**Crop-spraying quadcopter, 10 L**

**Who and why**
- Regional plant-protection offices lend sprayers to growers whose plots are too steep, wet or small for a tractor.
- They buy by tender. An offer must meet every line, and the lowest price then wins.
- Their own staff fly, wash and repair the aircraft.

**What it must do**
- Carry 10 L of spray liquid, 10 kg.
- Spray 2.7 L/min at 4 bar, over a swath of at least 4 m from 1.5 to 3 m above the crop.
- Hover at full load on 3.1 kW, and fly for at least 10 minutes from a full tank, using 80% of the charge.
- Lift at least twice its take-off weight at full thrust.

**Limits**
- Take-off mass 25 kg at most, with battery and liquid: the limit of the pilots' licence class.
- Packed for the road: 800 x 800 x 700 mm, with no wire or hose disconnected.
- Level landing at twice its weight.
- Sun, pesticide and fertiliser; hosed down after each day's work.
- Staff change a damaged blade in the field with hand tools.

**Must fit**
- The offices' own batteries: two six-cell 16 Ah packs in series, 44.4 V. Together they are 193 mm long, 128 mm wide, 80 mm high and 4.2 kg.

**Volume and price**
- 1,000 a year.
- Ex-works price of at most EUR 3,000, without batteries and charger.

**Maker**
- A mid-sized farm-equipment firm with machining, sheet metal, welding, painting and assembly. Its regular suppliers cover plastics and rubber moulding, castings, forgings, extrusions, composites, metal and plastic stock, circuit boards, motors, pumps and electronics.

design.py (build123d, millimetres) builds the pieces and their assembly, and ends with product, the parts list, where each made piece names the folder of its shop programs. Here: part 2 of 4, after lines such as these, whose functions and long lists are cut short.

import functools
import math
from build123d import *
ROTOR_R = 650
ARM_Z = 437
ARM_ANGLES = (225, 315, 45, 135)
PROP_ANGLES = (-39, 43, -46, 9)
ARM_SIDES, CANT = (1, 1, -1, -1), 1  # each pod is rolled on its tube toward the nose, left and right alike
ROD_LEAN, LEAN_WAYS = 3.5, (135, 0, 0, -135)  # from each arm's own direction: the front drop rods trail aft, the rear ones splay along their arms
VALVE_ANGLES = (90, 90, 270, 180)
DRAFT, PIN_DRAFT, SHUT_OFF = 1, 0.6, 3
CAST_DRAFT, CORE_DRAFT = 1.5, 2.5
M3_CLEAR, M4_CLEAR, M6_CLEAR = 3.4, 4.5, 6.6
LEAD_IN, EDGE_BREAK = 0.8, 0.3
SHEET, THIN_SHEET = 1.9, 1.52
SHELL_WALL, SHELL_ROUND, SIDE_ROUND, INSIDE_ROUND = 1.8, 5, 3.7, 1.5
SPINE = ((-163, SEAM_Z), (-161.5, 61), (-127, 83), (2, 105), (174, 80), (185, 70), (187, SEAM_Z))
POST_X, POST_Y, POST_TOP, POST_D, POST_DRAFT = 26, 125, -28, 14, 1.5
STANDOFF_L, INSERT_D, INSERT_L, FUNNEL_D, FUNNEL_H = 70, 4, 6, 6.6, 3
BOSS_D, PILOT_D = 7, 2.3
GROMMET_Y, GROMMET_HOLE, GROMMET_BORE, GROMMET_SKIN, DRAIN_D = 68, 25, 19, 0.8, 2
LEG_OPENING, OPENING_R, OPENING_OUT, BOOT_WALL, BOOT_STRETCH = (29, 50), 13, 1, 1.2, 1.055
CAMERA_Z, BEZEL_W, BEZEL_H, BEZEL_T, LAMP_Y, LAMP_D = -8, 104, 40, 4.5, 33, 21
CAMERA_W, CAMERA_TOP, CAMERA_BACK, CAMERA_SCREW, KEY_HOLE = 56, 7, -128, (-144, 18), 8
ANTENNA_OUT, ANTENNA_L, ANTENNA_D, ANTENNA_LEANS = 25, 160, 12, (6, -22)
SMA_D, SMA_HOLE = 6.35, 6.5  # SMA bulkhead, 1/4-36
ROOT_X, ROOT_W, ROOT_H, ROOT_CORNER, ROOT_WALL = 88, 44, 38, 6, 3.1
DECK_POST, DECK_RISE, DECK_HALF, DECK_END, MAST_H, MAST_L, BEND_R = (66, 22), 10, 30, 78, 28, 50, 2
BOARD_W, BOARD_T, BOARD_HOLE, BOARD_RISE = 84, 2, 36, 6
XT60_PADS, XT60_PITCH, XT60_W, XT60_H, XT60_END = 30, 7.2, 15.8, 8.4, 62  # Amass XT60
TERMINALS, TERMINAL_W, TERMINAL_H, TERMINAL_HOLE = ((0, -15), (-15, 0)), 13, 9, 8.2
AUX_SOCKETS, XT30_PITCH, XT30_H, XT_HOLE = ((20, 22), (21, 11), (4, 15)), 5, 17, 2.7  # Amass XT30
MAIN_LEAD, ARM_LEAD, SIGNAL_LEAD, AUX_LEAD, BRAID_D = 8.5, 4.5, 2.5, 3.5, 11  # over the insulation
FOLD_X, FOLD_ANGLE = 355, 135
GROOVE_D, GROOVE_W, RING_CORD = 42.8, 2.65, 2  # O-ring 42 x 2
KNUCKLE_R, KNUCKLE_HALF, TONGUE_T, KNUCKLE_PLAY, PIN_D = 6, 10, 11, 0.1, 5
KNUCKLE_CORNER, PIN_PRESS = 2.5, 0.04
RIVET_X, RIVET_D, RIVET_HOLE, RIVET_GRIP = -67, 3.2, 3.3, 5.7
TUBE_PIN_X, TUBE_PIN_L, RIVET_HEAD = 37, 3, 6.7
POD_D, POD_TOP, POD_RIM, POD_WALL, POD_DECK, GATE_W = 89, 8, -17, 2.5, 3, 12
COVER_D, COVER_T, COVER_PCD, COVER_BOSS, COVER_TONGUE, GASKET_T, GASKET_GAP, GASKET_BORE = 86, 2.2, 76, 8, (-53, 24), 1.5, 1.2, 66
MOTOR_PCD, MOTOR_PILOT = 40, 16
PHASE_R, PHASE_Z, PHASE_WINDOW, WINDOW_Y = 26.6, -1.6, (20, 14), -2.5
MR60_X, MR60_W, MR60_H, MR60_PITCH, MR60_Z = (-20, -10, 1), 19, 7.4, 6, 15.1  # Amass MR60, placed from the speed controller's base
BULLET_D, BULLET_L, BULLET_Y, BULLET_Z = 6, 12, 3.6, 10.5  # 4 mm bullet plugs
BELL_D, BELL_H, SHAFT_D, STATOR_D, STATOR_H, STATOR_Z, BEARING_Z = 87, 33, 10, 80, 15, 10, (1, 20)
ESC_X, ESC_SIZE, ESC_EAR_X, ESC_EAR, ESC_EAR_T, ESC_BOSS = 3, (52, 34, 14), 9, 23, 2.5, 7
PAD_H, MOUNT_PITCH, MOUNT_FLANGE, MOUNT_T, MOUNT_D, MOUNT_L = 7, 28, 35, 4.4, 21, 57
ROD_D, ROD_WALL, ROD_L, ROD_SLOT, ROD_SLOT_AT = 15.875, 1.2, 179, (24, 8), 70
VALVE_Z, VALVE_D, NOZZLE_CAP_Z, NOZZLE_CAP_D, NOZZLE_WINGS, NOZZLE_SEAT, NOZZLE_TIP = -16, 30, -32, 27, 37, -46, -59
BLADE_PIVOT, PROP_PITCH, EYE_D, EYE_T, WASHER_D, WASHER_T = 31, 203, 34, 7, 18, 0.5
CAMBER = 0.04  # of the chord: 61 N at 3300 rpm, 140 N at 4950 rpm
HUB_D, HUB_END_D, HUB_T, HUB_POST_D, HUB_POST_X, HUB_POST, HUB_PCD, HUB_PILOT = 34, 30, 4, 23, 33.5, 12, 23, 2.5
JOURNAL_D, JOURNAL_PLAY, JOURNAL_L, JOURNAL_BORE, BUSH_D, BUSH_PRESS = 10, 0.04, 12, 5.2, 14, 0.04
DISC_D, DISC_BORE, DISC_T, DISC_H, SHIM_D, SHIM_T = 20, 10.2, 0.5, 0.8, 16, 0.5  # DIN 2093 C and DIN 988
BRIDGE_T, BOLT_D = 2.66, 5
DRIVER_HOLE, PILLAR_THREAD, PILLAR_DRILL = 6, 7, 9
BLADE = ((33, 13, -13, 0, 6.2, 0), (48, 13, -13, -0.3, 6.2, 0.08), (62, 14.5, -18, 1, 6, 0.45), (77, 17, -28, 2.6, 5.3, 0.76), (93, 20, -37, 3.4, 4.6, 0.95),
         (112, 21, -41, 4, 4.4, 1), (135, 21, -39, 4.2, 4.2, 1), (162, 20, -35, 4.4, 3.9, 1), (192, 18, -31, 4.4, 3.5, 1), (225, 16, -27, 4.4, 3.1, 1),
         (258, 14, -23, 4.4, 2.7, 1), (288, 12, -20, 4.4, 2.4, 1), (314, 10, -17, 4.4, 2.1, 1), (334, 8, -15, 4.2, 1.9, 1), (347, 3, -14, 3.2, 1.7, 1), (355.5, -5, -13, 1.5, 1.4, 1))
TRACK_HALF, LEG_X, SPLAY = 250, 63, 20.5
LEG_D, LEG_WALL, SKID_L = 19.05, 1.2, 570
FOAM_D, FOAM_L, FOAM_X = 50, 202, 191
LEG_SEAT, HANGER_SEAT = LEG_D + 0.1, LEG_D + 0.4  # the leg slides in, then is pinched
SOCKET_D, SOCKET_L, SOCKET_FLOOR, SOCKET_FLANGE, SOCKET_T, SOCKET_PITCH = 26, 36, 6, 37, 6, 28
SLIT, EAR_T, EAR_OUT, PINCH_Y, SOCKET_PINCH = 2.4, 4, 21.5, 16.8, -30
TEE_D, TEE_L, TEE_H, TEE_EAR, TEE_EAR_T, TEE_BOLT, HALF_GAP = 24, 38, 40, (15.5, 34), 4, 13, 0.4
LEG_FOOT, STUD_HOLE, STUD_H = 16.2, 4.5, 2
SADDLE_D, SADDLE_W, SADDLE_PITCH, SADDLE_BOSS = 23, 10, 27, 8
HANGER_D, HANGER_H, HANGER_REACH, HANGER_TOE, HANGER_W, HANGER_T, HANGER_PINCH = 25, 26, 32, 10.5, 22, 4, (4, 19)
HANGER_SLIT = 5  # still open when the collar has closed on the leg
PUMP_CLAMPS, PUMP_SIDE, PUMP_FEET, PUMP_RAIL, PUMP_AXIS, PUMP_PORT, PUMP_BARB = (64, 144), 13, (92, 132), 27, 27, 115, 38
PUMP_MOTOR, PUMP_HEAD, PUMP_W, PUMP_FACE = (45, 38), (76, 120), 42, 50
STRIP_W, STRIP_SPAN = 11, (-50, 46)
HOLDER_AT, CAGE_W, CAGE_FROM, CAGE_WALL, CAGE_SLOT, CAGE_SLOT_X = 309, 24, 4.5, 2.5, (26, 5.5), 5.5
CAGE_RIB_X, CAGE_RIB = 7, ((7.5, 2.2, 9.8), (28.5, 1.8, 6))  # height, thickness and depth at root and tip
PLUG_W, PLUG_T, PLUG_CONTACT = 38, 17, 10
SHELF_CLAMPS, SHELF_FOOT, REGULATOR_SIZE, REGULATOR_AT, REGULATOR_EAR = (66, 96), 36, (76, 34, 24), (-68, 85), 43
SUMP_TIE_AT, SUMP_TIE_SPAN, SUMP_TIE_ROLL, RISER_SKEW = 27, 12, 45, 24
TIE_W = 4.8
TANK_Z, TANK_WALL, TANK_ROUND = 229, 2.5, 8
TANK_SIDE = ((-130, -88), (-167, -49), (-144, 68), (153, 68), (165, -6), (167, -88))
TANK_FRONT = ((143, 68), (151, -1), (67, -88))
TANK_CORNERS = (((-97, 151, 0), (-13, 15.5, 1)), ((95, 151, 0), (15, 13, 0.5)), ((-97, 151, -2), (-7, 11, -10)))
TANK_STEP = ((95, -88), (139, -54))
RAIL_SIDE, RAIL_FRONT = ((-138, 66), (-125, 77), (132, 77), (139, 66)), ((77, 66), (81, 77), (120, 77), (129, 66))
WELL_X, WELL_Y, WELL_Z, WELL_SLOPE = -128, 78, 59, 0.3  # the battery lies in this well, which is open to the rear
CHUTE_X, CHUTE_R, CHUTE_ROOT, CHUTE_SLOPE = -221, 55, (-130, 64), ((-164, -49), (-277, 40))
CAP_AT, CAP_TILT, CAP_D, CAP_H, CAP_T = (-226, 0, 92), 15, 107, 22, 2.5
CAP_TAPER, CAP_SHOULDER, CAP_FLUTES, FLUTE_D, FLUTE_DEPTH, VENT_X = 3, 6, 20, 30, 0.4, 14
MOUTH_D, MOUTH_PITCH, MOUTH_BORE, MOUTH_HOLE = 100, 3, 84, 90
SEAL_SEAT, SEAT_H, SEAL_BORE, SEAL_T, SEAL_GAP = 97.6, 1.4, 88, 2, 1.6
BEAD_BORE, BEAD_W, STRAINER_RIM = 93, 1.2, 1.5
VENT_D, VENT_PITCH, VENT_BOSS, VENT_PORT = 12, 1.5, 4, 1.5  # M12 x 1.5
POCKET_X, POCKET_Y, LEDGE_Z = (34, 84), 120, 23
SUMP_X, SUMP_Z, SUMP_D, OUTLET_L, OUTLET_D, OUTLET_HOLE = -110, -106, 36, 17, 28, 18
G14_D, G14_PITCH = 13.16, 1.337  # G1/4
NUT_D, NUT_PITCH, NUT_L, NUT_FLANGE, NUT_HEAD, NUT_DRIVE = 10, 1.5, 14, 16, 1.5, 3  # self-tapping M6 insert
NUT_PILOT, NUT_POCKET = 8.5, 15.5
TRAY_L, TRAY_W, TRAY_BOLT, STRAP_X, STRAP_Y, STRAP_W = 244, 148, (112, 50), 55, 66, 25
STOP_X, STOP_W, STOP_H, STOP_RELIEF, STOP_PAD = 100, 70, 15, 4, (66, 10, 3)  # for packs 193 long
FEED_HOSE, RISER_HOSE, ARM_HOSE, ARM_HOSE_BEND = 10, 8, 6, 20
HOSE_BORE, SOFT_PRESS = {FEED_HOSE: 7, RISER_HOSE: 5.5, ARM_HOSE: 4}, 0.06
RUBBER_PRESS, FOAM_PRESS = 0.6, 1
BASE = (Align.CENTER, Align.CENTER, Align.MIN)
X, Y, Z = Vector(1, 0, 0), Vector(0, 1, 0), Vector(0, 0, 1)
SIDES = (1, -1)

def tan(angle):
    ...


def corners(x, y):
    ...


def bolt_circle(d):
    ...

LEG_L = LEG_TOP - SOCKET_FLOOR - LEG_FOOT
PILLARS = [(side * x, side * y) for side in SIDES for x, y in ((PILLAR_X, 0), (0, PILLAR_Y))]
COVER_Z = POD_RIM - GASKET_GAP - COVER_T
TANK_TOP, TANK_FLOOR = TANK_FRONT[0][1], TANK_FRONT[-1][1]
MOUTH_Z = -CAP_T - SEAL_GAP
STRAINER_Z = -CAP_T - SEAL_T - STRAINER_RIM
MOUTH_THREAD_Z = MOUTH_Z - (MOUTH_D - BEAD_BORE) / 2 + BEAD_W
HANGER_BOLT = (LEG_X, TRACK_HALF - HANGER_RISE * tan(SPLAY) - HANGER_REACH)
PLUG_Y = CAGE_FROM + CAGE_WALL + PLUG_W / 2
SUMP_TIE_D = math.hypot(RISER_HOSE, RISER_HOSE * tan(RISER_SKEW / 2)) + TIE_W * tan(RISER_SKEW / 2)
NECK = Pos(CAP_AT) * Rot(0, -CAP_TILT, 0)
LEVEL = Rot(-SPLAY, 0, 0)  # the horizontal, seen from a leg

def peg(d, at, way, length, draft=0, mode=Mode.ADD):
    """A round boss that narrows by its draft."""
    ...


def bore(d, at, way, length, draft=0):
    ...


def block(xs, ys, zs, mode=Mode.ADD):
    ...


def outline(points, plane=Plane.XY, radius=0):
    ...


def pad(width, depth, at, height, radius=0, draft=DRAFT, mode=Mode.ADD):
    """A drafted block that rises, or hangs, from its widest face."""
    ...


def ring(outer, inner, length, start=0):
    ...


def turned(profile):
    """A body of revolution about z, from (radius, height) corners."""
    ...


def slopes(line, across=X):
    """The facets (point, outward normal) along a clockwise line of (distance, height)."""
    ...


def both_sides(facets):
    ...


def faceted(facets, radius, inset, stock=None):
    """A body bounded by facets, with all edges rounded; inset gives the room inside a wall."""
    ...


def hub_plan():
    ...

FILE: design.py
def make_bridge_plate():
    with BuildPart() as bridge:
        extrude(hub_plan(), BRIDGE_T)
        for d, places in ((JOURNAL_BORE, [(side * BLADE_PIVOT, 0) for side in SIDES]), (M3_CLEAR, PILLARS), (DRIVER_HOLE, bolt_circle(HUB_PCD))):
            for x, y in places:
                bore(d, (x, y, 0), Z, BRIDGE_T)
    return bridge.part


# Bought: 28 x 8 inch folding blades, in balanced pairs
def blade_chords(hand):
    """Leading edge, trailing edge, thickness and arch at each station; hand is 1 for an anticlockwise rotor."""
    for radius, lead, trail, rise, thick, share in BLADE:
        drop = (lead - trail) * share * PROP_PITCH / (2 * math.pi * radius)
        yield Vector(radius - BLADE_PIVOT, hand * lead, rise), Vector(radius - BLADE_PIVOT, hand * trail, rise - drop), thick, CAMBER * share * (lead - trail)


def blade(hand):
    with BuildPart() as part:
        for lead, trail, thick, arch in blade_chords(hand):
            blunt = max(0, 1 - lead.X / 60)
            nose, tail = 0.45 + 2 * blunt, 0.4 + 2 * blunt
            at = lambda share, lift: (lead.Y + (trail.Y - lead.Y) * share, lead.Z + (trail.Z - lead.Z + 4 * arch * (1 - share)) * share + lift)
            back, face = thick * (0.72 - 0.22 * blunt), thick * (0.28 + 0.22 * blunt)
            with BuildSketch(Plane.YZ.offset(lead.X)):
                with BuildLine():
                    Spline(at(0, nose), at(0.3, back), at(0.65, 0.75 * back + 0.25 * tail), at(1, tail))
                    Line(at(1, tail), at(1, -tail))
                    Spline(at(1, -tail), at(0.65, -0.7 * face - 0.3 * tail), at(0.3, -face), at(0, -nose))
                    Line(at(0, -nose), at(0, nose))
                make_face()
        loft()
        for way in SIDES:
            peg(EYE_D, (0, 0, 0), Z * way, EYE_T / 2, 3)
        bore(BUSH_D, (0, 0, -EYE_T / 2), Z, EYE_T)
    return part.part


def make_blade_ccw():
    return blade(1)


def make_blade_cw():
    with BuildPart() as part:
        mirror(blade(1), Plane.XZ)
    return part.part


# Landing gear
def pinch_collar(d, way, length, slit=SLIT):
    """A slit collar that runs from a level face along way * z, its ears toward way * y."""
    start, run = -way * 12, length + 12
    with BuildPart() as collar:
        peg(d + 2 * run * tan(DRAFT) - 1, (0, 0, start), Z * way, run, DRAFT)
        pad(slit + 2 * EAR_T + 1, EAR_OUT, (0, way * EAR_OUT / 2, start), way * run, 1.5)
        pad(slit, EAR_OUT + 2, (0, way * (EAR_OUT / 2 + 1), way * length), -way * run, draft=PIN_DRAFT, mode=Mode.SUBTRACT)
        split(bisect_by=Plane(LEVEL), keep=Keep.TOP if way > 0 else Keep.BOTTOM)
    return collar.part


def ear_face(along, slit=SLIT):
    """Half the width over a pinch collar's ears, where a screw head seats."""
    return (slit + 1) / 2 + EAR_T - (abs(along) + 9) * tan(DRAFT)


def level_pad(width, near, far, thick, radius):
    """A level flange on a leg fitting, its sides drafted along the leg."""
    sections = []
    for rise, less in ((0, 0), (thick, 0.25)):
        plane = Plane(LEVEL * Pos(0, (near + far) / 2 - rise * tan(SPLAY), rise))
        sections.append(outline(corners(width / 2 - less, (far - near) / 2 - less), plane, radius))
    loft(sections, ruled=True)


def socket_casting():
    with BuildPart() as socket:
        add(pinch_collar(SOCKET_D, -1, SOCKET_L))
        level_pad(SOCKET_FLANGE, -SOCKET_FLANGE / 2 - 5.5, SOCKET_FLANGE / 2, -SOCKET_T, 5)
    return socket.part


def make_leg_socket():
    """Its pinch screw is tightened to 1.2 N m over the nut's running torque; more overstrains the collar."""
    with BuildPart() as socket:
        add(socket_casting())
        bore(LEG_SEAT, (0, 0, -SOCKET_L), Z, SOCKET_L - SOCKET_FLOOR)
        bore(LEG_SEAT + 2 * LEAD_IN, (0, 0, -SOCKET_L), Z, 2 * LEAD_IN, 45)
        bore(LEG_D - 4, (0, 0, -SOCKET_FLOOR), Z, 12, CORE_DRAFT)
        for x, y in corners(SOCKET_PITCH / 2, SOCKET_PITCH / 2):
            bore(4, (LEVEL * Pos(x, y)).position, -Plane(LEVEL).z_dir, SOCKET_T + 3)
        bore(M4_CLEAR, (-SOCKET_D / 2, -PINCH_Y, SOCKET_PINCH), X, SOCKET_D)
    return socket.part


def hanger_mouth():
    """The leg's lead-in, moulded into the hanger's level underside."""
    with BuildPart() as mouth:
        for rise in (0, 2 * LEAD_IN):
            r = HANGER_SEAT / 2 + LEAD_IN - rise
            with BuildSketch(Plane(LEVEL * Pos(0, -rise * tan(SPLAY), rise))):
                Ellipse(r, math.hypot(r, r * tan(SPLAY)))
        loft(ruled=True)
    return mouth.part


def hanger_moulding():
    with BuildPart() as hanger:
        add(pinch_collar(HANGER_D, 1, HANGER_H, HANGER_SLIT))
        level_pad(HANGER_W, -HANGER_REACH - HANGER_TOE, 0, HANGER_T, 2)  # its toe squares it against the back of the tank's pocket
        toe, heel = ((LEVEL * Pos(0, y, HANGER_T - 1)).position for y in (7 - HANGER_REACH, -9))
        for side in SIDES:  # the gusset's two flanks
            gusset = [(toe.Y, toe.Z), (heel.Y, heel.Z), (-LEG_D / 2 - 1, HANGER_H - 1)]
            loft([outline(gusset, Plane.YZ), outline(gusset, Plane((side * 2, 0, 0), Y, X + Z * side * tan(DRAFT)))], ruled=True)
        add(hanger_mouth(), mode=Mode.SUBTRACT)
    return hanger.part


def make_tank_hanger():
    with BuildPart() as hanger:
        add(hanger_moulding())
        bore(HANGER_SEAT, (0, 0, HANGER_H), -Z, 2 * HANGER_H)
        bore(M6_CLEAR, (LEVEL * Pos(0, -HANGER_REACH)).position, Plane(LEVEL).z_dir, HANGER_T)
        for z in HANGER_PINCH:
            bore(M3_CLEAR, (-HANGER_D / 2, PINCH_Y, z), X, HANGER_D)
    return hanger.part


def make_leg():
    with BuildPart() as leg:
        peg(LEG_D, (0, 0, 0), Z, LEG_L)
        chamfer(leg.edges().sort_by(Axis.Z)[-1], LEAD_IN, LEAD_IN / 2, reference=leg.faces().filter_by(GeomType.CYLINDER)[0])
        bore(LEG_D - 2 * LEG_WALL, (0, 0, 0), Z, LEG_L)
    return leg.part


def make_skid():
    with BuildPart() as skid:
        add(ring(LEG_D, LEG_D - 2 * LEG_WALL, SKID_L, -SKID_L / 2))
        for side in SIDES:
            bore(STUD_HOLE, (0, 0, side * LEG_X), Y, LEG_D)
    return skid.part


def make_skid_sleeve():
    return ring(FOAM_D, LEG_D - FOAM_PRESS, FOAM_L, -FOAM_L / 2)


def half_sleeve(way, start, end, d=TEE_D):
    """Half of a sleeve round a tube along way, with drafted ends."""
    with BuildPart() as sleeve:
        peg(d, way * (start - 1), way, end - start + 2)
        split(bisect_by=Plane.XY.offset(HALF_GAP))
        for at, out in ((start, -way), (end, way)):
            split(bisect_by=Plane(way * at, z_dir=out + Z * tan(DRAFT)), keep=Keep.BOTTOM)
    return sleeve.part


def tee_half(inner):
    with BuildPart() as tee:
        add(half_sleeve(X, -TEE_L / 2, TEE_L / 2))
        add(half_sleeve(Y, 0, TEE_H))
        pad(2 * TEE_EAR[0] + 9, 10, (0, TEE_EAR[1], HALF_GAP), TEE_EAR_T - HALF_GAP, 4)
        flare = [(TEE_L / 2 - 0.5, LEG_D / 2 + 1.5), (TEE_D / 2 + 2, TEE_D / 2 + 4), (LEG_D / 2 + 1.5, TEE_D - 1)]
        extrude(outline([*flare, *[(-x, y) for x, y in flare[::-1]]], Plane.XY.offset(HALF_GAP)), TEE_EAR_T, dir=Z, taper=5)
        bore(LEG_D, (0, 0, 0), Y, TEE_H + 1)
        pad(SADDLE_BOSS, 2 * (LEG_FOOT - TEE_BOLT), (0, TEE_BOLT, HALF_GAP), TEE_D / 2 + (0.5 if inner else -1.5) - HALF_GAP, 2, PIN_DRAFT)  # the leg stands on this post
        bore(LEG_D, (-TEE_L, 0, 0), X, 2 * TEE_L)
        if not inner:  # a stud keeps the skid from sliding
            peg(STUD_HOLE - 0.1, (0, 0, LEG_D / 2 + 1), -Z, STUD_H + 1, 5)
        for side in SIDES:
            bore(M3_CLEAR, (side * TEE_EAR[0], TEE_EAR[1], 0), Z, TEE_D / 2, PIN_DRAFT)
        bore(M3_CLEAR if inner else PILOT_D + 0.2, (0, TEE_BOLT, 0), Z, TEE_D if inner else LEG_D / 2 + 1, PIN_DRAFT)
    return tee.part


def make_inner_tee():
    return tee_half(inner=True)


def make_outer_tee():
    return tee_half(inner=False)


def half_clamp(height):
    with BuildPart() as clamp:
        add(half_sleeve(Y, -SADDLE_W / 2, SADDLE_W / 2, SADDLE_D))
        for side in SIDES:
            peg(SADDLE_BOSS, (side * SADDLE_PITCH / 2, 0, HALF_GAP), Z, height - HALF_GAP, DRAFT)
        pad(SADDLE_PITCH, 3, (0, 0, HALF_GAP), SADDLE_D / 2 - HALF_GAP - 0.5)
        bore(LEG_D, (0, -SADDLE_W, 0), Y, 2 * SADDLE_W)
        for side in SIDES:
            bore(M3_CLEAR, (side * SADDLE_PITCH / 2, 0, height), -Z, height, PIN_DRAFT)
    return clamp.part


def make_saddle():
    return half_clamp(SADDLE_D / 2)


def plug_way():
    """The tunnel for the battery socket, which the mould's core forms from below."""
    height = LEG_D / 2 + PLUG_T - HALF_GAP
    with BuildPart() as tunnel:
        pad(2 * CAGE_W, PLUG_W + 2 * height * tan(SHUT_OFF), (0, PLUG_Y, HALF_GAP), height, draft=SHUT_OFF)
        fillet(tunnel.edges().group_by(Axis.Z)[-1].sort_by(SortBy.LENGTH)[-2:], CAGE_WALL / 2)
    return tunnel.part


def make_socket_holder():
    """Two ribs brace the cage's lower wall on the clamp, against the plug's push and pull."""
    foot = CAGE_FROM + 0.6
    with BuildPart() as cage:
        pad(CAGE_W, PLUG_W + 2 * CAGE_WALL + 1, (0, PLUG_Y, LEG_D / 2 + 0.3), PLUG_T + CAGE_WALL - 0.3, 2)
        with BuildSketch(Plane.XY.offset(LEG_D / 2 + PLUG_T)), Locations((CAGE_SLOT_X, PLUG_Y), (-CAGE_SLOT_X, PLUG_Y)):
            SlotOverall(*CAGE_SLOT, rotation=90)
        extrude(amount=CAGE_WALL, mode=Mode.SUBTRACT)
    with BuildPart() as holder:
        add(half_clamp(SADDLE_D / 2 + SHEET))
        add(cage.part)
        pad(CAGE_W + 0.8, CAGE_WALL + 0.4, (0, foot, HALF_GAP), LEG_D / 2 + 0.5)
        for side in SIDES:
            loft([outline(corners(thick / 2, depth / 2), Plane((side * CAGE_RIB_X, foot - depth / 2, z))) for z, thick, depth in CAGE_RIB], ruled=True)
        add(plug_way(), mode=Mode.SUBTRACT)
        bore(LEG_D, (0, -SADDLE_W, 0), Y, 2 * SADDLE_W)
    return holder.part


def pump_feet():
    return [(PUMP_SIDE + side * PUMP_RAIL, y) for y in PUMP_FEET for side in SIDES]


def saddle_bolts(heights):
    return [(side * SADDLE_PITCH / 2, y) for y in heights for side in SIDES]


def regulator_ears():
    return [(REGULATOR_AT[0] + side * REGULATOR_EAR, REGULATOR_AT[1]) for side in SIDES]


CLINCH_HOLE = 5.4  # M4 self-clinching nut


def make_pump_bracket():
    with BuildPart() as bracket:
        with BuildSketch() as plan:
            with Locations(*[(sum(STRIP_SPAN) / 2, y) for y in PUMP_CLAMPS]):
                Rectangle(STRIP_SPAN[1] - STRIP_SPAN[0], STRIP_W)
            with Locations(*[(PUMP_SIDE + side * PUMP_RAIL, sum(PUMP_CLAMPS) / 2) for side in SIDES]):
                Rectangle(14, PUMP_CLAMPS[1] - PUMP_CLAMPS[0] + STRIP_W)
            fillet(plan.vertices(), 2)
            with Locations(*[(x, y) for y in PUMP_CLAMPS for x in (-40, -25, 27)]):
                SlotOverall(12, M4_CLEAR, mode=Mode.SUBTRACT)
            with Locations(*saddle_bolts(PUMP_CLAMPS)):
                Circle(M3_CLEAR / 2, mode=Mode.SUBTRACT)
            with Locations(*pump_feet()):
                Circle(CLINCH_HOLE / 2, mode=Mode.SUBTRACT)
        extrude(amount=SHEET)
    return bracket.part


def make_regulator_plate():
    top, far, near = SHELF_CLAMPS[1] + 8, REGULATOR_AT[0] - REGULATOR_EAR - 7, SADDLE_PITCH / 2 + 5
    ledge, apron = SHELF_CLAMPS[0] - 6, TEE_L / 2 + 3
    with BuildPart() as plate:
        extrude(outline([(near, top), (far, top), (far, ledge + 16), (apron - 2 * LEG_X, ledge + 16), (apron - 2 * LEG_X, SHELF_FOOT), (-apron, SHELF_FOOT), (-apron, ledge), (near, ledge)], radius=3), SHEET, dir=Z)
        for x, y in saddle_bolts(SHELF_CLAMPS):
            bore(M3_CLEAR, (x, y, 0), Z, SHEET)
        for x, y in regulator_ears():
            bore(CLINCH_HOLE, (x, y, 0), Z, SHEET)
    return plate.part


# Tank
TANK_FACETS = [*slopes(TANK_SIDE), (Z * TANK_FLOOR, -Z), *both_sides(slopes(TANK_FRONT, Y)), *both_sides(TANK_CORNERS)]


@functools.cache
def tank_form(inset):
    chamfers = both_sides(TANK_CORNERS)
    rail = [*slopes(RAIL_SIDE), *slopes(RAIL_FRONT, Y), (Z * (TANK_TOP - 16), -Z), (Y * RAIL_FRONT[-1][0], Y), (X * RAIL_SIDE[0][0], -X), *[(point - Y * 4, normal) for point, normal in chamfers[0:4:2]]]
    shoulder = Plane(NECK).offset(-CAP_H - 1)
    with BuildPart() as horn:
        with BuildSketch(Plane.XY.offset(TANK_FLOOR)):
            with BuildLine():
                cheeks = [X * CHUTE_X + X.rotate(Axis.Z, angle) * (CHUTE_R - TANK_ROUND) for angle in (96, 180, 264)]
                ThreePointArc(*cheeks)
                root = cheeks[0].Y + (CHUTE_ROOT[0] - cheeks[0].X) * tan(6)
                Polyline(cheeks[2], (CHUTE_ROOT[0], -root), (CHUTE_ROOT[0], root), cheeks[0])
            make_face()
        extrude(amount=200, dir=Z)
    with BuildPart() as pilot:
        peg(NUT_PILOT + 2 * inset, (0, 0, 0), -Z, NUT_POCKET + inset)
        fillet(pilot.edges().sort_by(Axis.Z)[0], 1 + inset)
    with BuildPart() as form:
        add(faceted(TANK_FACETS, TANK_ROUND, inset))
        rails = faceted(rail, TANK_ROUND, inset)
        add([rails, rails.mirror(Plane.XZ)])
        add(faceted([*slopes(CHUTE_SLOPE), (shoulder.origin, shoulder.z_dir), (Z * (TANK_TOP + 2), Z)], TANK_ROUND, inset, horn.part))
        peg(MOUTH_D - 2 * inset, (NECK * Pos(0, 0, -CAP_H - inset)).position, -shoulder.z_dir, CAP_H - inset)  # plinth for the filler neck
        peg(SUMP_D - 1.35 * inset, (SUMP_X, 0, SUMP_Z + inset), Z, 32, -22)
        (x0, z0), (x1, z1) = TANK_STEP
        step = [(2 * x0 - x1 - inset / 3, 2 * z0 - z1 + inset), (x1 + 60, 2 * z0 - z1), (x1 + 60, z1 + inset), (x1 - inset / 3, z1 + inset)]
        extrude(outline(step, Plane.XZ, 6 + inset), 200, both=True, mode=Mode.SUBTRACT)
        for x, side in corners(sum(POCKET_X) / 2, 1):  # pockets for the hangers
            half = (POCKET_X[1] - POCKET_X[0]) / 2
            pocket = [(X * (x + half), X - Y * side * 0.04), (X * (x - half), -X - Y * side * 0.04), (Y * side * POCKET_Y, -Y * side), (Z * LEDGE_Z, -Z)]
            add(faceted([(point + Y * side * 150 * abs(normal.X), normal) for point, normal in pocket], 5, -inset), mode=Mode.SUBTRACT)
        for side in SIDES:
            bore(20 + 2 * inset, (5, side * 148, -22), (0, -side * 85, -70), 130)  # stiffening groove
            add(faceted([(X * 132, -X), (Y * side * 72, -Y * side), (Z * (TANK_TOP - 12), -Z)], 4, -inset), mode=Mode.SUBTRACT)  # step in each rear corner
        well = [(Z * WELL_Z, -Z), ((WELL_X, 0, WELL_Z), -X - Z * WELL_SLOPE), *both_sides([((0, WELL_Y, WELL_Z), Y - Z * WELL_SLOPE)])]
        add(faceted(well, 4, -inset), mode=Mode.SUBTRACT)
        with Locations(*tank_nuts()):  # blind sockets for the inserts, so that no fixing pierces the wall
            add(pilot.part, mode=Mode.SUBTRACT)
    return form.part


def tank_nuts():
    return [*((x, y, LEDGE_Z) for x, y in corners(*HANGER_BOLT)), *((x, y, WELL_Z) for x, y in corners(*TRAY_BOLT))]


def make_tank():
    with BuildPart() as tank:
        add(tank_form(0))
        add(tank_form(TANK_WALL), mode=Mode.SUBTRACT)
        bore(MOUTH_HOLE, NECK.position, -Plane(NECK).z_dir, CAP_H + TANK_WALL + 1)
        bore(OUTLET_HOLE, (SUMP_X, 0, SUMP_Z - 1), Z, 2 * TANK_WALL)
    return tank.part


# Bought: filler neck, and its cap with gasket and breather
def make_filler_neck():
    """Spin-welded onto the chute; its narrow bead lets a hand squeeze the cap's seal."""
    foot = -CAP_H - TANK_WALL
    bead = [(BEAD_BORE / 2, STRAINER_Z), (BEAD_BORE / 2, MOUTH_Z), (BEAD_BORE / 2 + BEAD_W, MOUTH_Z), (MOUTH_D / 2, MOUTH_THREAD_Z)]
    return turned([(MOUTH_BORE / 2, STRAINER_Z), *bead, (MOUTH_D / 2, -CAP_H), (MOUTH_HOLE / 2, -CAP_H), (MOUTH_HOLE / 2, foot), (MOUTH_BORE / 2, foot)])


def make_filler_cap():
    with BuildPart() as cap:
        peg(CAP_D, (0, 0, -CAP_H), Z, CAP_H, CAP_TAPER)
        fillet(cap.edges().group_by(Axis.Z)[-1], CAP_SHOULDER)
        for k in range(CAP_FLUTES):
            out = X.rotate(Axis.Z, (k + 0.5) * 360 / CAP_FLUTES)
            up = Z - out * tan(CAP_TAPER)
            bore(FLUTE_D, out * ((CAP_D + FLUTE_D) / 2 - FLUTE_DEPTH) - Z * CAP_H, up, CAP_H)
        bore(SEAL_SEAT, (0, 0, -CAP_T), -Z, CAP_H)
        bore(MOUTH_D, (0, 0, -CAP_T - SEAT_H), -Z, CAP_H)
        peg(VENT_D + 6, (VENT_X, 0, -CAP_T), -Z, VENT_BOSS, DRAFT)
        bore(VENT_D, (VENT_X, 0, 0), -Z, CAP_H)
    return cap.part


def make_cap_seal():
    return ring(SEAL_SEAT + RUBBER_PRESS, SEAL_BORE, SEAL_T)


# Outlet and battery tray
def make_outlet_boss():
    """Spin-welded into the sump."""
    return turned([(G14_D / 2, TANK_WALL), (OUTLET_HOLE / 2, TANK_WALL), (OUTLET_HOLE / 2, 0), (OUTLET_D / 2, 0), (OUTLET_D / 2, 1 - OUTLET_L), (OUTLET_D / 2 - 1, -OUTLET_L), (G14_D / 2, -OUTLET_L)])


def tray_plan(tab_end):
    """The tray's floor, with a tab at each end that reaches to tab_end."""
    with BuildSketch() as plan:
        RectangleRounded(TRAY_L, TRAY_W, 14)
        with PolarLocations(TRAY_L / 2, 2):
            Rectangle(TRAY_L - 2 * (STOP_X - STOP_RELIEF), STOP_W + 2 * STOP_RELIEF, mode=Mode.SUBTRACT)
        Rectangle(2 * tab_end, STOP_W)
        with Locations(*corners(*TRAY_BOLT)):
            Circle(M6_CLEAR / 2, mode=Mode.SUBTRACT)
        with Locations(*corners(STRAP_X, STRAP_Y)):
            SlotOverall(STRAP_W + 5, 4, mode=Mode.SUBTRACT)
        with GridLocations(25, 58, 7, 2):
            SlotOverall(48, 16, rotation=90, mode=Mode.SUBTRACT)
    return plan.sketch


def make_battery_tray():
    """Its two lips stop the packs, and keep them off the screws' heads."""
    t, root = THIN_SHEET, STOP_X - BEND_R
    with BuildPart() as lip:
        with BuildSketch(Plane.XZ) as side:
            Polygon((root - 1, 0), (STOP_X + t, 0), (STOP_X + t, STOP_H), (STOP_X, STOP_H), (STOP_X, t), (root - 1, t), align=None)
            for corner, radius in (((STOP_X, t), BEND_R), ((STOP_X + t, 0), BEND_R + t)):
                fillet(side.vertices().sort_by_distance((*corner, 0))[0], radius)
        extrude(amount=STOP_W / 2, both=True)
    with BuildPart() as tray:
        extrude(tray_plan(root), t)
        with PolarLocations(0, 2):
            add(lip.part)
    return tray.part


# Bought: 8015 outrunner motor, its base on z = 0
def make_motor_base():
    with BuildPart() as base:
        add(turned([(6.5, -2), (MOTOR_PILOT / 2 - 0.05, -2), (MOTOR_PILOT / 2 - 0.05, 0), (40, 0), (40, 2), (27, 6), (14, 6), (14, 26), (11, 26), (11, 20), (9.5, 20), (9.5, 7), (11, 7), (11, 1), (6.5, 1)]))
        for x, y in bolt_circle(MOTOR_PCD):
            bore(4, (x, y, 0), Z, 6)
    return base.part


def make_motor_stator():
    with BuildPart() as stator:
        with BuildSketch(Plane.XY.offset(STATOR_Z)):
            Circle(27)
            with PolarLocations(33, 24):
                Rectangle(14, 2.5)
            Circle(STATOR_D / 2 - 0.1, mode=Mode.INTERSECT)
            Circle(14, mode=Mode.SUBTRACT)
        extrude(amount=STATOR_H)
        with Locations((0, 0, STATOR_Z + STATOR_H / 2)), PolarLocations(33, 24):  # coils
            Box(10, 6.4, STATOR_H + 4)
    return stator.part


def make_motor_bearing():
    return ring(22, SHAFT_D + 0.04, 6)  # 6900-2RS


def make_motor_bell():
    with BuildPart() as bell:
        r, shaft = BELL_D / 2, SHAFT_D / 2 - 0.02
        add(turned([(0, -0.5), (6, -0.5), (6, 0.9), (shaft, 0.9), (shaft, 26.1), (7, 26.1), (7, 26.5), (15, 26.5), (15, BELL_H - 2), (r - 1.5, BELL_H - 2), (r - 1.5, 1), (r, 1), (r, BELL_H - 4.5), (r - 0.4, BELL_H - 4),
                    (r + 0.4, BELL_H - 3.5), (r + 0.4, BELL_H - 1), (r - 0.6, BELL_H), (shaft, BELL_H), (shaft, BELL_H + 1.5), (shaft - 0.5, BELL_H + 2), (0, BELL_H + 2)]))
        for x, y in bolt_circle(HUB_PCD):
            bore(3, (x, y, BELL_H), -Z, 6.5)
    return bell.part

def make_motor_magnets():
    return ring(BELL_D - 3, STATOR_D + 0.8, STATOR_H, STATOR_Z)


def module(length, width, height, radius=3):
    with BuildPart() as case:
        with BuildSketch():
            RectangleRounded(length, width, radius)
        extrude(amount=height)
        chamfer(case.edges().group_by(Axis.Z)[-1], 0.8)
    return case.part


def make_speed_controller():
    with BuildPart() as esc:
        add(module(*ESC_SIZE))
        with BuildSketch(Plane((ESC_EAR_X - ESC_X, 0, ESC_BOSS))):
            SlotCenterToCenter(2 * ESC_EAR, 9, rotation=90)
            with PolarLocations(ESC_EAR, 2, 90):
                Circle(M3_CLEAR / 2, mode=Mode.SUBTRACT)
        extrude(amount=ESC_EAR_T)
        add(phase_connector(*MR60_X[:2]))
        add(phase_connector(MR60_X[1], MR60_X[1] + 6, 1))
        block(MR60_X[:2], (0, PHASE_R), (2, MR60_Z - MR60_H / 2 + 1))
    return esc.part


def phase_connector(start, end, inset=0):
    with BuildPart() as housing:
        with Locations(((start + end) / 2, PHASE_R, MR60_Z)):
            Box(end - start, MR60_W - 2 * inset, MR60_H - 2 * inset)
        chamfer(housing.edges().filter_by(Axis.X).group_by(Axis.Y)[-1], 2 - inset / 2)  # the key
    return housing.part


def make_phase_plug():
    with BuildPart() as plug:
        add(phase_connector(*MR60_X[1:]))
        add(make_speed_controller(), mode=Mode.SUBTRACT)
    return plug.part


def make_feed_plug():
    return turned([(0, 0), (BULLET_D / 2, 0), (BULLET_D / 2, BULLET_L - 3), (ARM_LEAD / 2 + 0.3, BULLET_L), (0, BULLET_L)])


def make_pump_regulator():
    with BuildPart() as regulator:
        add(module(*REGULATOR_SIZE, 8))
        with BuildSketch():
            SlotCenterToCenter(2 * REGULATOR_EAR, 11)
            with PolarLocations(REGULATOR_EAR, 2):
                Circle(M4_CLEAR / 2, mode=Mode.SUBTRACT)
        extrude(amount=4)
    return regulator.part


def make_led():
    with BuildPart() as led:
        peg(5, (0, 0, 0), Z, 8.6)
        fillet(led.edges().group_by(Axis.Z)[-1], 2.4)
        peg(5.8, (0, 0, 0), Z, 1)
        block((-1.5, 1.5), (-0.25, 0.25), (-4, 0))
    return led.part


# Bought: camera with two lamps, antennas, connectors
BEZEL = Plane((SPINE[0][0] - 0.3, 0, CAMERA_Z), -Y, -X)
LENS_D = 12


def make_camera():
    with BuildPart() as camera:
        with BuildSketch(BEZEL):
            SlotOverall(BEZEL_W, BEZEL_H)
        extrude(amount=BEZEL_T)
        fillet(camera.edges().group_by(Axis.X)[0], 2)
        with BuildSketch(BEZEL), Locations((10, BEZEL_H / 2), (-10, BEZEL_H / 2)):
            RectangleRounded(7, 10, 2)
        extrude(amount=2)
        block((BEZEL.origin.X, CAMERA_BACK), (-CAMERA_W / 2, CAMERA_W / 2), (-ROOT_H / 2, CAMERA_TOP))
        for y, d in ((LAMP_Y, LAMP_D), (-LAMP_Y, LAMP_D), (0, LENS_D)):
            bore(d, BEZEL.from_local_coords((y, 0, 1)), -X, BEZEL_T)
            bore(d + 6, BEZEL.from_local_coords((y, 0, BEZEL_T)), X, 1.5, 60)
        for side in SIDES:
            bore(3, (CAMERA_SCREW[0], side * CAMERA_SCREW[1], -ROOT_H / 2), Z, 8)
    return camera.part


def make_camera_glass(d):
    with BuildPart() as glass:
        peg(d, (0, 0, 1), Z, BEZEL_T - 1)
        fillet(glass.edges().group_by(Axis.Z)[-1], 1.8)
    return glass.part


def make_antenna_base():
    return turned([(0, -9), (SMA_D / 2, -9), (SMA_D / 2, 0), (5, 0), (5, ANTENNA_OUT - ANTENNA_D / 2 - 2), (0, ANTENNA_OUT - ANTENNA_D / 2 - 2)])


def make_antenna_whip():
    r = ANTENNA_D / 2
    with BuildPart() as whip:
        add(turned([(0, -r), (r - 1, -r), (r, 1 - r), (r, 8), (r - 0.5, 9), (r, 10), (r, 85), (3.2, 130), (2.8, ANTENNA_L - 1.5), (1.5, ANTENNA_L), (0, ANTENNA_L)]))
        peg(9, (0, 0, 0), -Y, r + 2)
    return whip.part


def make_arm_socket():
    with BuildPart() as socket:
        block((XT60_PADS - 2, BOARD_W / 2), (-XT60_W / 2, XT60_W / 2), (0, XT60_H))
        block((BOARD_W / 2, BOARD_W / 2 + 7), (1 - XT60_W / 2, XT60_W / 2 - 1), (1, XT60_H - 1))
        chamfer(socket.edges().filter_by(Axis.X).group_by(Axis.X)[-1].group_by(Axis.Y)[0], 2)  # the key
        for side in SIDES:
            peg(XT_HOLE - 0.2, (XT60_PADS, side * XT60_PITCH / 2, 0), -Z, BOARD_T + 1)
    return socket.part


def make_arm_plug():
    with BuildPart() as plug:
        block((BOARD_W / 2, XT60_END), (-XT60_W / 2, XT60_W / 2), (0, XT60_H))
        add(make_arm_socket(), mode=Mode.SUBTRACT)
    return plug.part


def make_aux_socket():
    with BuildPart() as socket:
        Box(10.2, 5.2, 5, align=BASE)
        Box(8.6, 3.8, 10, align=BASE)
        chamfer(socket.edges().filter_by(Axis.Z).group_by(Axis.Z)[-1].group_by(Axis.X)[0], 1.2)  # the key
        for side in SIDES:
            peg(XT_HOLE - 0.2, (side * XT30_PITCH / 2, 0, 0), -Z, BOARD_T + 1)
    return socket.part


def make_aux_plug():
    with BuildPart() as plug:
        block((-5.1, 5.1), (-2.6, 2.6), (5, XT30_H))
        add(make_aux_socket(), mode=Mode.SUBTRACT)
    return plug.part


def make_power_terminal():
    with BuildPart() as terminal:
        peg(TERMINAL_W, (0, 0, 0), Z, TERMINAL_H)
        peg(TERMINAL_HOLE - 0.2, (0, 0, 0), -Z, BOARD_T + 1)
        bore(6, (0, 0, 1), Z, TERMINAL_H)
    return terminal.part


LUG_T, LUG_L, LUG_D, LOCK_WASHER_T = 2, 28, 9, 0.7


def make_cable_lug():
    with BuildPart() as lug:
        peg(12, (0, 0, 0), Z, LUG_T)
        block((0, 14), (-4.4, 4.4), (0, LUG_T))
        peg(LUG_D, (12, 0, LUG_D / 2 + 0.2), X, LUG_L - 12)
        bore(6.4, (0, 0, 0), Z, LUG_T)
    return lug.part


def make_terminal_boot():
    """Covers a terminal with its lug and screw."""
    top, half = TERMINAL_H + LUG_D, LUG_D / 2 / BOOT_STRETCH
    with BuildPart() as boot:
        for wall, mode in ((BOOT_WALL, Mode.ADD), (0, Mode.SUBTRACT)):
            peg(TERMINAL_W / BOOT_STRETCH + 2 * wall, (0, 0, 0), Z, top + wall, mode=mode)
            block((0, LUG_L + 2), (-half - wall, half + wall), (TERMINAL_H, top + wall), mode)
    return boot.part


BOOT_END = 36


def make_battery_socket():
    with BuildPart() as socket:
        with BuildSketch(Plane.YZ), Locations((0, PLUG_T / 2)):
            RectangleRounded(PLUG_W, PLUG_T, 2)
        extrude(amount=CAGE_W / 2 + 1, both=True)
        with BuildSketch(Plane.XY.offset(PLUG_T)), PolarLocations(CAGE_SLOT_X, 2):
            SlotOverall(CAGE_SLOT[0] - 0.3, CAGE_SLOT[1] - 0.3, rotation=90)
        extrude(amount=1.5)
        for side in SIDES:
            bore(PLUG_CONTACT, (CAGE_W / 2 + 1, side * PLUG_W / 4, PLUG_T / 2), -X, 18)
    return socket.part


def make_socket_boot():
    with BuildPart() as boot:
        for x, width in ((CAGE_W / 2 + 1, PLUG_W), (26, 23), (BOOT_END, 22)):
            with BuildSketch(Plane.YZ.offset(-x)), Locations((0, PLUG_T / 2)):
                RectangleRounded(width, PLUG_T, 4)
        loft(ruled=True)
    return boot.part


def make_grommet(hole, inside, *leads):
    """A blind grommet; its skin is pierced a little under the size of each lead (x, diameter)."""
    bore_r, groove, rim = inside / 2, hole / 2, hole - inside / 2
    with BuildPart() as grommet:
        add(turned([(0, -2), (rim, -2), (rim, 0), (groove, 0), (groove, SHELL_WALL), (rim, SHELL_WALL), (rim, SHELL_WALL + 2), (bore_r, SHELL_WALL + 2), (bore_r, GROMMET_SKIN - 2), (0, GROMMET_SKIN - 2)]))
        for x, d in leads:
            bore(d - SOFT_PRESS, (x, 0, -2), Z, GROMMET_SKIN)
    return grommet.part


# Bought: diaphragm pump, its feet on z = 0 and its shaft along y
PUMP_SCREWS = [(x, y + sum(PUMP_HEAD) / 2) for x, y in (*corners(17, 18), (0, 17), (16.5, 0), (-16.5, 0))]


def make_pump_body():
    low, high = PUMP_HEAD
    with BuildPart() as pump:
        peg(PUMP_MOTOR[0], (0, low, PUMP_AXIS), -Y, PUMP_MOTOR[1])
        fillet(pump.edges().group_by(Axis.Y)[0], 3)
        extrude(outline(corners(PUMP_W / 2 + 2, PUMP_FACE - PUMP_AXIS), Plane((0, low, PUMP_AXIS), X, Y), 4), high - low + 2, dir=Y)
        loft([outline(corners(half, half - 2), Plane((0, y, PUMP_AXIS), X, Y), 6) for y, half in ((high + 2, 21), (high + 20, 18))])  # pressure switch
        peg(9, (0, high + 20, PUMP_AXIS + 8), Y, 2, 20)  # its setting screw
        peg(5, (0, high + 20, PUMP_AXIS + 8), Y, 6)
        with BuildSketch(), Locations(*[(0, y) for y in PUMP_FEET]):
            SlotCenterToCenter(2 * PUMP_RAIL, 11)
        extrude(amount=4)
        block((-12, 12), (PUMP_FEET[0] - 4, PUMP_FEET[1] + 4), (2, 12))
        for x, y in pump_feet():
            bore(M4_CLEAR, (x - PUMP_SIDE, y, 0), Z, 4)
        for side in SIDES:
            peg(14, (0, PUMP_PORT, PUMP_AXIS), X * side, PUMP_BARB - PORT_DEPTH)
            peg(HOSE_BORE[FEED_HOSE] + SOFT_PRESS, (0, PUMP_PORT, PUMP_AXIS), X * side, PUMP_BARB)
            peg(HOSE_BORE[FEED_HOSE] + RUBBER_PRESS, (side * (PUMP_BARB - 2), PUMP_PORT, PUMP_AXIS), X * side, 2, 10)  # the barb, ahead of the clip
        bore(5.5, (-PUMP_BARB, PUMP_PORT, PUMP_AXIS), X, 2 * PUMP_BARB)
        for x, y in PUMP_SCREWS:
            bore(3, (x, y, PUMP_FACE), -Z, 8)
        bore(28.6, (0, low - 6, PUMP_AXIS), -Y, 26)
        bore(5.06, (0, low - 35, PUMP_AXIS), Y, 65)
        bore(20, (0, low + 14, PUMP_AXIS), Y, 10)
    return pump.part


def make_pump_rotor():
    with BuildPart() as rotor:
        peg(28, (0, PUMP_HEAD[0] - 6.1, PUMP_AXIS), -Y, 25.8)
        peg(5, (0, PUMP_HEAD[0] - 34.5, PUMP_AXIS), Y, 64)
        peg(16, (0, PUMP_HEAD[0] + 16, PUMP_AXIS + 1), Y, 6)  # the eccentric with its bearing
    return rotor.part


def make_pump_cover():
    with BuildPart() as cover:
        with BuildSketch(Plane((0, sum(PUMP_HEAD) / 2, PUMP_FACE))):
            RectangleRounded(PUMP_W - 2, PUMP_W, 4)
            with Locations(*corners(17, 18)):
                Circle(4)
        extrude(amount=4)
        with BuildSketch(Plane((0, sum(PUMP_HEAD) / 2 - 1, PUMP_FACE + 4))):  # valve chambers
            Rectangle(20, 20)
            with Locations(*corners(7.5, 8.5)):
                Circle(6)
        extrude(amount=2)
        peg(9, (7.5, sum(PUMP_HEAD) / 2 + 7.5, PUMP_FACE + 6), Z, 1, 20)  # the inlet valve's boss and its rib
        pad(2, 12, (3.5, sum(PUMP_HEAD) / 2 + 1, PUMP_FACE + 6), 0.8, 0.5)
        for x, y in PUMP_SCREWS:
            bore(M3_CLEAR, (x, y, PUMP_FACE), Z, 6)
    return cover.part


# Bought: nozzle with anti-drip valve; z counts from the drop rod's end, the valve points along x
NOZZLE_SOCKET, NOZZLE_PINCH, NOZZLE_EAR, VALVE_THREAD = 16, (-13.5, 11), 3.5, 24
NOZZLE_PORTS = ((ARM_HOSE, Z * NOZZLE_SOCKET, Z, NOZZLE_SOCKET),)  # inside the rod; off the rod, a finger reaches its collet


def make_nozzle_body():
    with BuildPart() as body:
        add(turned([(0, NOZZLE_SEAT), (8.5, NOZZLE_SEAT), (8.5, NOZZLE_CAP_Z), (10.5, NOZZLE_CAP_Z), (10.5, NOZZLE_CAP_Z + 2), (8.5, NOZZLE_CAP_Z + 3), (8.5, -4), (11.5, -3), (11.5, 0), (9.8, 1), (9.8, NOZZLE_SOCKET), (0, NOZZLE_SOCKET)]))
        peg(18, (-10, 0, VALVE_Z), X, 14, -12)
        peg(VALVE_THREAD, (4, 0, VALVE_Z), X, 14)
        block((NOZZLE_PINCH[0] - 3.5, -8), (-NOZZLE_EAR, NOZZLE_EAR), (NOZZLE_PINCH[1] - 4, NOZZLE_PINCH[1] + 4))
        block((-20, 0), (-0.6, 0.6), (3, NOZZLE_SOCKET), Mode.SUBTRACT)
        bore(M3_CLEAR, (NOZZLE_PINCH[0], -NOZZLE_EAR, NOZZLE_PINCH[1]), Y, 2 * NOZZLE_EAR)
        bore(ROD_D, (0, 0, 0), Z, NOZZLE_SOCKET)
        bore(ROD_D + 2 * LEAD_IN, Z * NOZZLE_SOCKET, -Z, 2, 30)
        add(push_fitting(NOZZLE_PORTS))
        bore(4, (0, 0, 0), -Z, -NOZZLE_SEAT)
        bore(11, (0, 0, NOZZLE_SEAT), Z, 18)
    return body.part


def make_valve_cap():
    with BuildPart() as cap:
        add(turned([(0, 32), (7, 32), (8, 24), (VALVE_D / 2 - 1.5, 23), (VALVE_D / 2 - 0.5, 21), (VALVE_D / 2 - 0.5, 11.6), (VALVE_THREAD / 2, 11.6), (VALVE_THREAD / 2, 18), (0, 18)]))
        with Locations((0, 0, 16.5)), PolarLocations(VALVE_D / 2 - 0.3, 8):
            Box(2.4, 2.4, 9)
    return cap.part


def make_nozzle_cap():
    r, foot = NOZZLE_CAP_D / 2, NOZZLE_TIP + 3
    with BuildPart() as cap:
        add(turned([(0, NOZZLE_CAP_Z), (r - 2.5, NOZZLE_CAP_Z), (r, NOZZLE_CAP_Z - 3), (r, NOZZLE_SEAT - 2), (9, NOZZLE_SEAT - 5), (8, foot), (0, foot)]))
        wing = [(r - 1, NOZZLE_CAP_Z - 3), (NOZZLE_WINGS / 2, NOZZLE_CAP_Z - 9), (NOZZLE_WINGS / 2, foot + 2)]
        extrude(outline([*wing, *[(-x, z) for x, z in wing[::-1]]], Plane.YZ, 1), 1.5, both=True)
        bore(17, (0, 0, NOZZLE_CAP_Z), -Z, NOZZLE_CAP_Z - NOZZLE_SEAT)
        bore(15, (0, 0, NOZZLE_SEAT), -Z, 4)
        bore(10, (0, 0, 0), -Z, -NOZZLE_TIP)
    return cap.part


def make_nozzle_strainer():
    return turned([(3, NOZZLE_SEAT - 2), (7.5, NOZZLE_SEAT - 2), (7.5, NOZZLE_SEAT), (4.5, NOZZLE_SEAT), (4.5, NOZZLE_SEAT + 16), (3, NOZZLE_SEAT + 16)])


def make_nozzle_tip():
    with BuildPart() as tip:
        add(turned([(2.5, NOZZLE_SEAT - 2), (7.5, NOZZLE_SEAT - 2), (7.5, NOZZLE_SEAT - 4), (5, NOZZLE_SEAT - 4), (5, NOZZLE_TIP + 1), (4, NOZZLE_TIP), (0.6, NOZZLE_TIP), (0.6, NOZZLE_TIP + 2), (2.5, NOZZLE_TIP + 4)]))
        extrude(outline([(-1.2, NOZZLE_TIP), (1.2, NOZZLE_TIP), (0, NOZZLE_TIP + 1.8)], Plane.XZ), 6, both=True, mode=Mode.SUBTRACT)  # the fan's vee
    return tip.part


# Bought: push-in fittings; each port is (hose, mouth, outward direction, length)
UNION_PORTS = ((ARM_HOSE, X * 15, X, 15), (ARM_HOSE, X * -15, -X, 15))
REDUCER_PORTS = ((FEED_HOSE, X * 18, X, 18), (RISER_HOSE, X * -18, -X, 18))
BRANCH_PORTS = ((FEED_HOSE, X * 19, X, 19), (RISER_HOSE, Y * 19, Y, 19), (RISER_HOSE, Y * -19, -Y, 19))
SPLITTER_PORTS = ((RISER_HOSE, Z * 0, -Z, 18), (ARM_HOSE, Vector(6, 0, 33), Z, 17), (ARM_HOSE, Vector(-6, 0, 33), Z, 17))
ELBOW_DROP = 19
ELBOW_PORTS = ((RISER_HOSE, Vector(19, 0, -ELBOW_DROP), X, 19),)
PORT_WALL, PORT_DEPTH = 3.2, 10


def push_fitting(ports, manifold=None):
    with BuildPart() as fitting:
        for hose, mouth, out, length in ports:
            peg(hose + 2 * PORT_WALL, mouth, -out, PORT_DEPTH + 1.5)
            peg(hose + PORT_WALL, mouth, -out, length)
        if manifold:
            add(manifold)
        for hose, mouth, out, length in ports:
            bore(hose - SOFT_PRESS, mouth, -out, PORT_DEPTH)
            bore(hose + 1.8, mouth, -out, 4)
            bore(hose + 3.2, mouth - out * 2.5, -out, 1.5)
            bore(hose - 2, mouth, -out, length + 0.5)
    return fitting.part


def make_hose_splitter():
    with BuildPart() as yoke:
        with BuildSketch(Plane.XY.offset(13)):
            SlotOverall(23, 12)
        extrude(amount=8)
        block((-7, 7), (-1.8, 1.8), (15, 19), Mode.SUBTRACT)
    with BuildPart() as splitter:
        add(push_fitting(SPLITTER_PORTS, yoke.part))
        block((-7, 7), (-1.8, 1.8), (15, 19), Mode.SUBTRACT)
    return splitter.part


def make_outlet_elbow():
    with BuildPart() as stud:
        with BuildSketch():
            RegularPolygon(8, 6, major_radius=False)
        extrude(amount=-5.5)
        peg(G14_D, (0, 0, 0), Z, 7)
        peg(14, (0, 0, 0), -Z, ELBOW_DROP + 7)
    with BuildPart() as elbow:
        add(push_fitting(ELBOW_PORTS, stud.part))
        bore(7, (0, 0, 7), -Z, ELBOW_DROP + 10.5)
    return elbow.part


def make_collet(hose):
    return turned([(hose / 2 + r, z) for r, z in ((0.05, 2.5), (2.8, 2.5), (2.8, 0), (0.85, 0), (0.85, -2.5), (1.5, -2.5), (1.5, -3.9), (0.05, -3.9))])


def make_hose(d, *stations):
    """A hose through stations, each with its point and direction."""
    stations = [(Vector(point), Vector(direction)) for _, point, direction in stations]
    with BuildPart() as hose:
        with BuildLine():
            for (a, leaving), (b, arriving) in zip(stations, stations[1:]):
                reach = (b - a).length / 3
                Bezier(a, a + leaving * reach, b - arriving * reach, b) if leaving.get_angle(b - a) > 0.1 else Line(a, b)
        with BuildSketch(Plane(stations[0][0], z_dir=stations[0][1])):
            Circle(d / 2)
            Circle(HOSE_BORE[d] / 2, mode=Mode.SUBTRACT)
        sweep()
    return hose.part


def make_vent():
    with BuildPart() as vent:
        add(turned([(1.5, -8), (VENT_D / 2, -8), (VENT_D / 2, 0), (9.5, 0), (9.5, 2.5), (7, 5), (0, 5), (0, 3.5), (1.5, 3.5)]))
        bore(VENT_PORT, (0, -VENT_D, VENT_PORT), Y, 2 * VENT_D)
    return vent.part


def make_filler_strainer():
    r = MOUTH_BORE / 2
    return turned([(r - 1.5, STRAINER_RIM), (r + 4, STRAINER_RIM), (r + 4, 0), (r - 0.7, 0), (r - 15, -30), (0, -30), (0, -29.2), (r - 15.6, -29.2)])


def loop(first, second, apart, grow):
    """The outline round two circles, the second along -y."""
    a, b = first / 2 + grow, second / 2 + grow
    side = X.rotate(Axis.Z, -math.degrees(math.asin((a - b) / apart)))
    other = Vector(-side.X, side.Y)
    with BuildSketch() as sketch:
        with BuildLine():
            ThreePointArc(side * a, Y * a, other * a)
            Line(other * a, other * b - Y * apart)
            ThreePointArc(other * b - Y * apart, -Y * (apart + b), side * b - Y * apart)
            Line(side * b - Y * apart, side * a)
        make_face()
    return sketch.sketch


def make_cable_tie(tube, hose, apart=None):
    apart = apart or (tube + hose) / 2
    with BuildPart() as tie:
        extrude(loop(tube, hose, apart, 1.2), TIE_W / 2, both=True)
        block((-3, 3), (-apart - hose / 2 - 5, -apart - hose / 2 - 0.3), (-3.5, 3.5))
        extrude(loop(tube, hose, apart, 0), 4, both=True, mode=Mode.SUBTRACT)
    return tie.part


def make_sump_tie():
    """Holds the left riser up to the sump hose, which it crosses aslant."""
    return make_cable_tie(SUMP_TIE_D, SUMP_TIE_D, SUMP_TIE_SPAN + RISER_HOSE - SUMP_TIE_D)


def make_battery_strap():
    with BuildPart() as strap:
        with BuildSketch(Plane.YZ), Locations((0, THIN_SHEET / 2)):
            RectangleRounded(2 * STRAP_Y - 1.4, THIN_SHEET + 2.4, 1.2)
            Rectangle(2 * STRAP_Y - 3.8, THIN_SHEET, mode=Mode.SUBTRACT)
        extrude(amount=STRAP_W / 2, both=True)
    return strap.part


# Bought: fasteners
def make_cap_screw(d, length):
    head, key = {3: (5.5, 2.5), 4: (7, 3), 5: (8.5, 4)}[d]  # ISO 4762
    with BuildPart() as screw:
        add(turned([(0, -length), (0.38 * d, -length), (d / 2, 0.12 * d - length), (d / 2, 0), (head / 2, 0), (head / 2, 0.9 * d), (0.45 * head, d), (0, d)]))
        with BuildSketch(Plane.XY.offset(d)):
            RegularPolygon(key / 2, 6, major_radius=False)
        extrude(amount=-0.55 * d, mode=Mode.SUBTRACT)
    return screw.part


def make_button_screw(d, length):
    head, key = {3: (5.7, 2), 4: (7.6, 2.5), 5: (9.5, 3), 6: (10.5, 4)}[d]  # ISO 7380
    with BuildPart() as screw:
        add(turned([(0, -length), (0.38 * d, -length), (d / 2, 0.12 * d - length), (d / 2, 0), (head / 2, 0), (head / 2, 0.08 * d), (0.45 * head, 0.22 * d), (0.22 * head, 0.55 * d), (0, 0.55 * d)]))
        with BuildSketch(Plane.XY.offset(0.55 * d)):
            RegularPolygon(key / 2, 6, major_radius=False)
        extrude(amount=-0.35 * d, mode=Mode.SUBTRACT)
    return screw.part


def make_tapping_screw(length):
    with BuildPart() as screw:
        add(turned([(0, -length), (0.3, -length), (1.45, 2.3 - length), (1.45, 0), (2.75, 0), (2.75, 1.4), (1.8, 2.4), (0, 2.4)]))
        with Locations((0, 0, 2.4)), PolarLocations(0, 2, 0, 180):
            Box(3, 0.7, 2.5, mode=Mode.SUBTRACT)
    return screw.part


def make_blade_spring():
    """At its working height, where it presses with 225 N; it is 1.15 high when free."""
    return turned([(DISC_BORE / 2, 0), (DISC_D / 2, DISC_H - DISC_T), (DISC_D / 2, DISC_H), (DISC_BORE / 2, DISC_T)])


def make_nut(d, flats, height, crown=0):
    with BuildPart() as nut:
        with BuildSketch():
            RegularPolygon(flats / 2, 6, major_radius=False)
        extrude(amount=height)
        if crown:
            peg(0.95 * flats, (0, 0, height), Z, crown, 14)
        bore(d, (0, 0, 0), Z, height + crown)
    return nut.part


def make_hinge_pin():
    """A slotted spring pin, 5.4 to 5.6 across before it is driven in. It is tight in the tongue too: its friction keeps a folded arm where it is put."""
    with BuildPart() as pin:
        peg(PIN_D + PIN_PRESS, (0, 0, -2 * KNUCKLE_HALF), Z, 2 * KNUCKLE_HALF)
        chamfer(pin.edges().filter_by(GeomType.CIRCLE), 0.5)
        bore(0.6 * PIN_D, (0, 0, 0), -Z, 2 * KNUCKLE_HALF)
        block((-0.3, 0.3), (-PIN_D, 0), (0, -2 * KNUCKLE_HALF), Mode.SUBTRACT)
    return pin.part


def make_sleeve_ring():
    with BuildPart() as o_ring:
        Torus((GROOVE_D + RING_CORD) / 2, RING_CORD / 2)
    return o_ring.part


def blind_rivet(head, grip):
    r = RIVET_D / 2
    return turned([*head, (r, -grip), (2.3, -grip - 0.2), (2.3, -grip - r), (r, -grip - 2 * r), (0, -grip - 2 * r), (0, -1), (1, -1)])


def make_dome_rivet(grip):
    return blind_rivet([(1, 1.3), (2.2, 1), (RIVET_HEAD / 2, 0.45), (RIVET_HEAD / 2, 0), (RIVET_D / 2, 0)], grip)


def make_tube_pin():
    """Glued in, since a blind rivet can split the carbon; it ends flush with the tube's bore, clear of the leads."""
    with BuildPart() as pin:
        peg(RIVET_D, (0, 0, 0), Z, TUBE_PIN_L)
    return pin.part


def make_canopy_standoff():
    with BuildPart() as standoff:
        with BuildSketch():
            RegularPolygon(2.75, 6, major_radius=False, rotation=30)
        extrude(amount=STANDOFF_L)
        peg(3, (0, 0, 0), -Z, INSERT_L)
        bore(3, (0, 0, STANDOFF_L), -Z, INSERT_L)
    return standoff.part


def make_clinch_nut():
    return turned([(2, -0.9), (CLINCH_HOLE / 2, -0.9), (CLINCH_HOLE / 2, 0), (3.95, 0), (3.95, 2), (2, 2)])


def make_tank_nut():
    """A flanged insert that a hexagon key drives into a blind socket of the tank, where it cuts its own thread."""
    with BuildPart() as nut:
        peg(NUT_D, Z * NUT_HEAD, -Z, NUT_HEAD + NUT_L)
        chamfer(nut.edges().sort_by(Axis.Z)[0], 1)
        peg(NUT_FLANGE, (0, 0, 0), Z, NUT_HEAD)
        bore(6, Z * NUT_HEAD, -Z, NUT_HEAD + NUT_L)
        with BuildSketch(Plane.XY.offset(NUT_HEAD)):
            RegularPolygon(3.1, 6, major_radius=False)
        extrude(amount=-NUT_DRIVE, mode=Mode.SUBTRACT)
    return nut.part


# Places
FLIP, UP_X, UP_Y = Rot(180, 0, 0), Rot(0, 90, 0), Rot(-90, 0, 0)
BODY = Pos(0, 0, ARM_Z)
POSTS = [BODY * Pos(x, y, POST_TOP) for x, y in corners(POST_X, POST_Y)]
BOSSES = [post * Pos(0, 0, STANDOFF_L) * FLIP for post in POSTS]
ARMS = [BODY * Rot(0, 0, angle) for angle in ARM_ANGLES]
ROOTS = [arm * Rot(180 * k, 0, 0) for k, arm in enumerate(ARMS)]
FOLDS = [arm * Pos(FOLD_X, 0, 0) for arm in ARMS]
PODS = [arm * Pos(ROTOR_R, 0, 0) * Rot(side * CANT, 0, 0) for arm, side in zip(ARMS, ARM_SIDES)]
MOTORS = [pod * Pos(0, 0, POD_TOP) for pod in PODS]
BELLS = [motor * Rot(0, 0, angle - arm) for motor, angle, arm in zip(MOTORS, PROP_ANGLES, ARM_ANGLES)]
HUBS = [bell * Pos(0, 0, BELL_H) for bell in BELLS]
PIVOTS = [hub * Rot(0, 0, angle) * Pos(BLADE_PIVOT, 0, 0) for hub in HUBS for angle in (0, 180)]
BLADES = [pivot * Pos(0, 0, HUB_POST + WASHER_T + EYE_T / 2) for pivot in PIVOTS]
COVERS = [pod * Pos(0, 0, COVER_Z) for pod in PODS]
ESCS = [cover * Pos(ESC_X, 0, COVER_T) for cover in COVERS]
PADS = [cover * Pos(0, 0, -PAD_H) for cover in COVERS]
MOUNTS = [seat * Rot(0, 0, lean) * Rot(0, -ROD_LEAN, 0) for seat, lean in zip(PADS, LEAN_WAYS)]
RODS = [mount * Rot(0, 0, -lean) * Pos(0, 0, -ROD_D / 2 * tan(ROD_LEAN)) for mount, lean in zip(MOUNTS, LEAN_WAYS)]
NOZZLES = [rod * Pos(0, 0, -ROD_L) * Rot(0, 0, angle - arm) for rod, angle, arm in zip(RODS, VALVE_ANGLES, ARM_ANGLES)]
FANS = [nozzle * Rot(0, 0, -angle) for nozzle, angle in zip(NOZZLES, VALVE_ANGLES)]  # each cap clamps its tip with the fan across the line of flight
UNION = Pos(-33, 0, -42) * Rot(0, 43, 0)
UNIONS = [rod * UNION for rod in RODS]
SKIDS = [Rot(0, 0, angle) * Pos(0, TRACK_HALF, FOAM_D / 2) * Rot(SPLAY, 0, 0) for angle in (180, 0)]
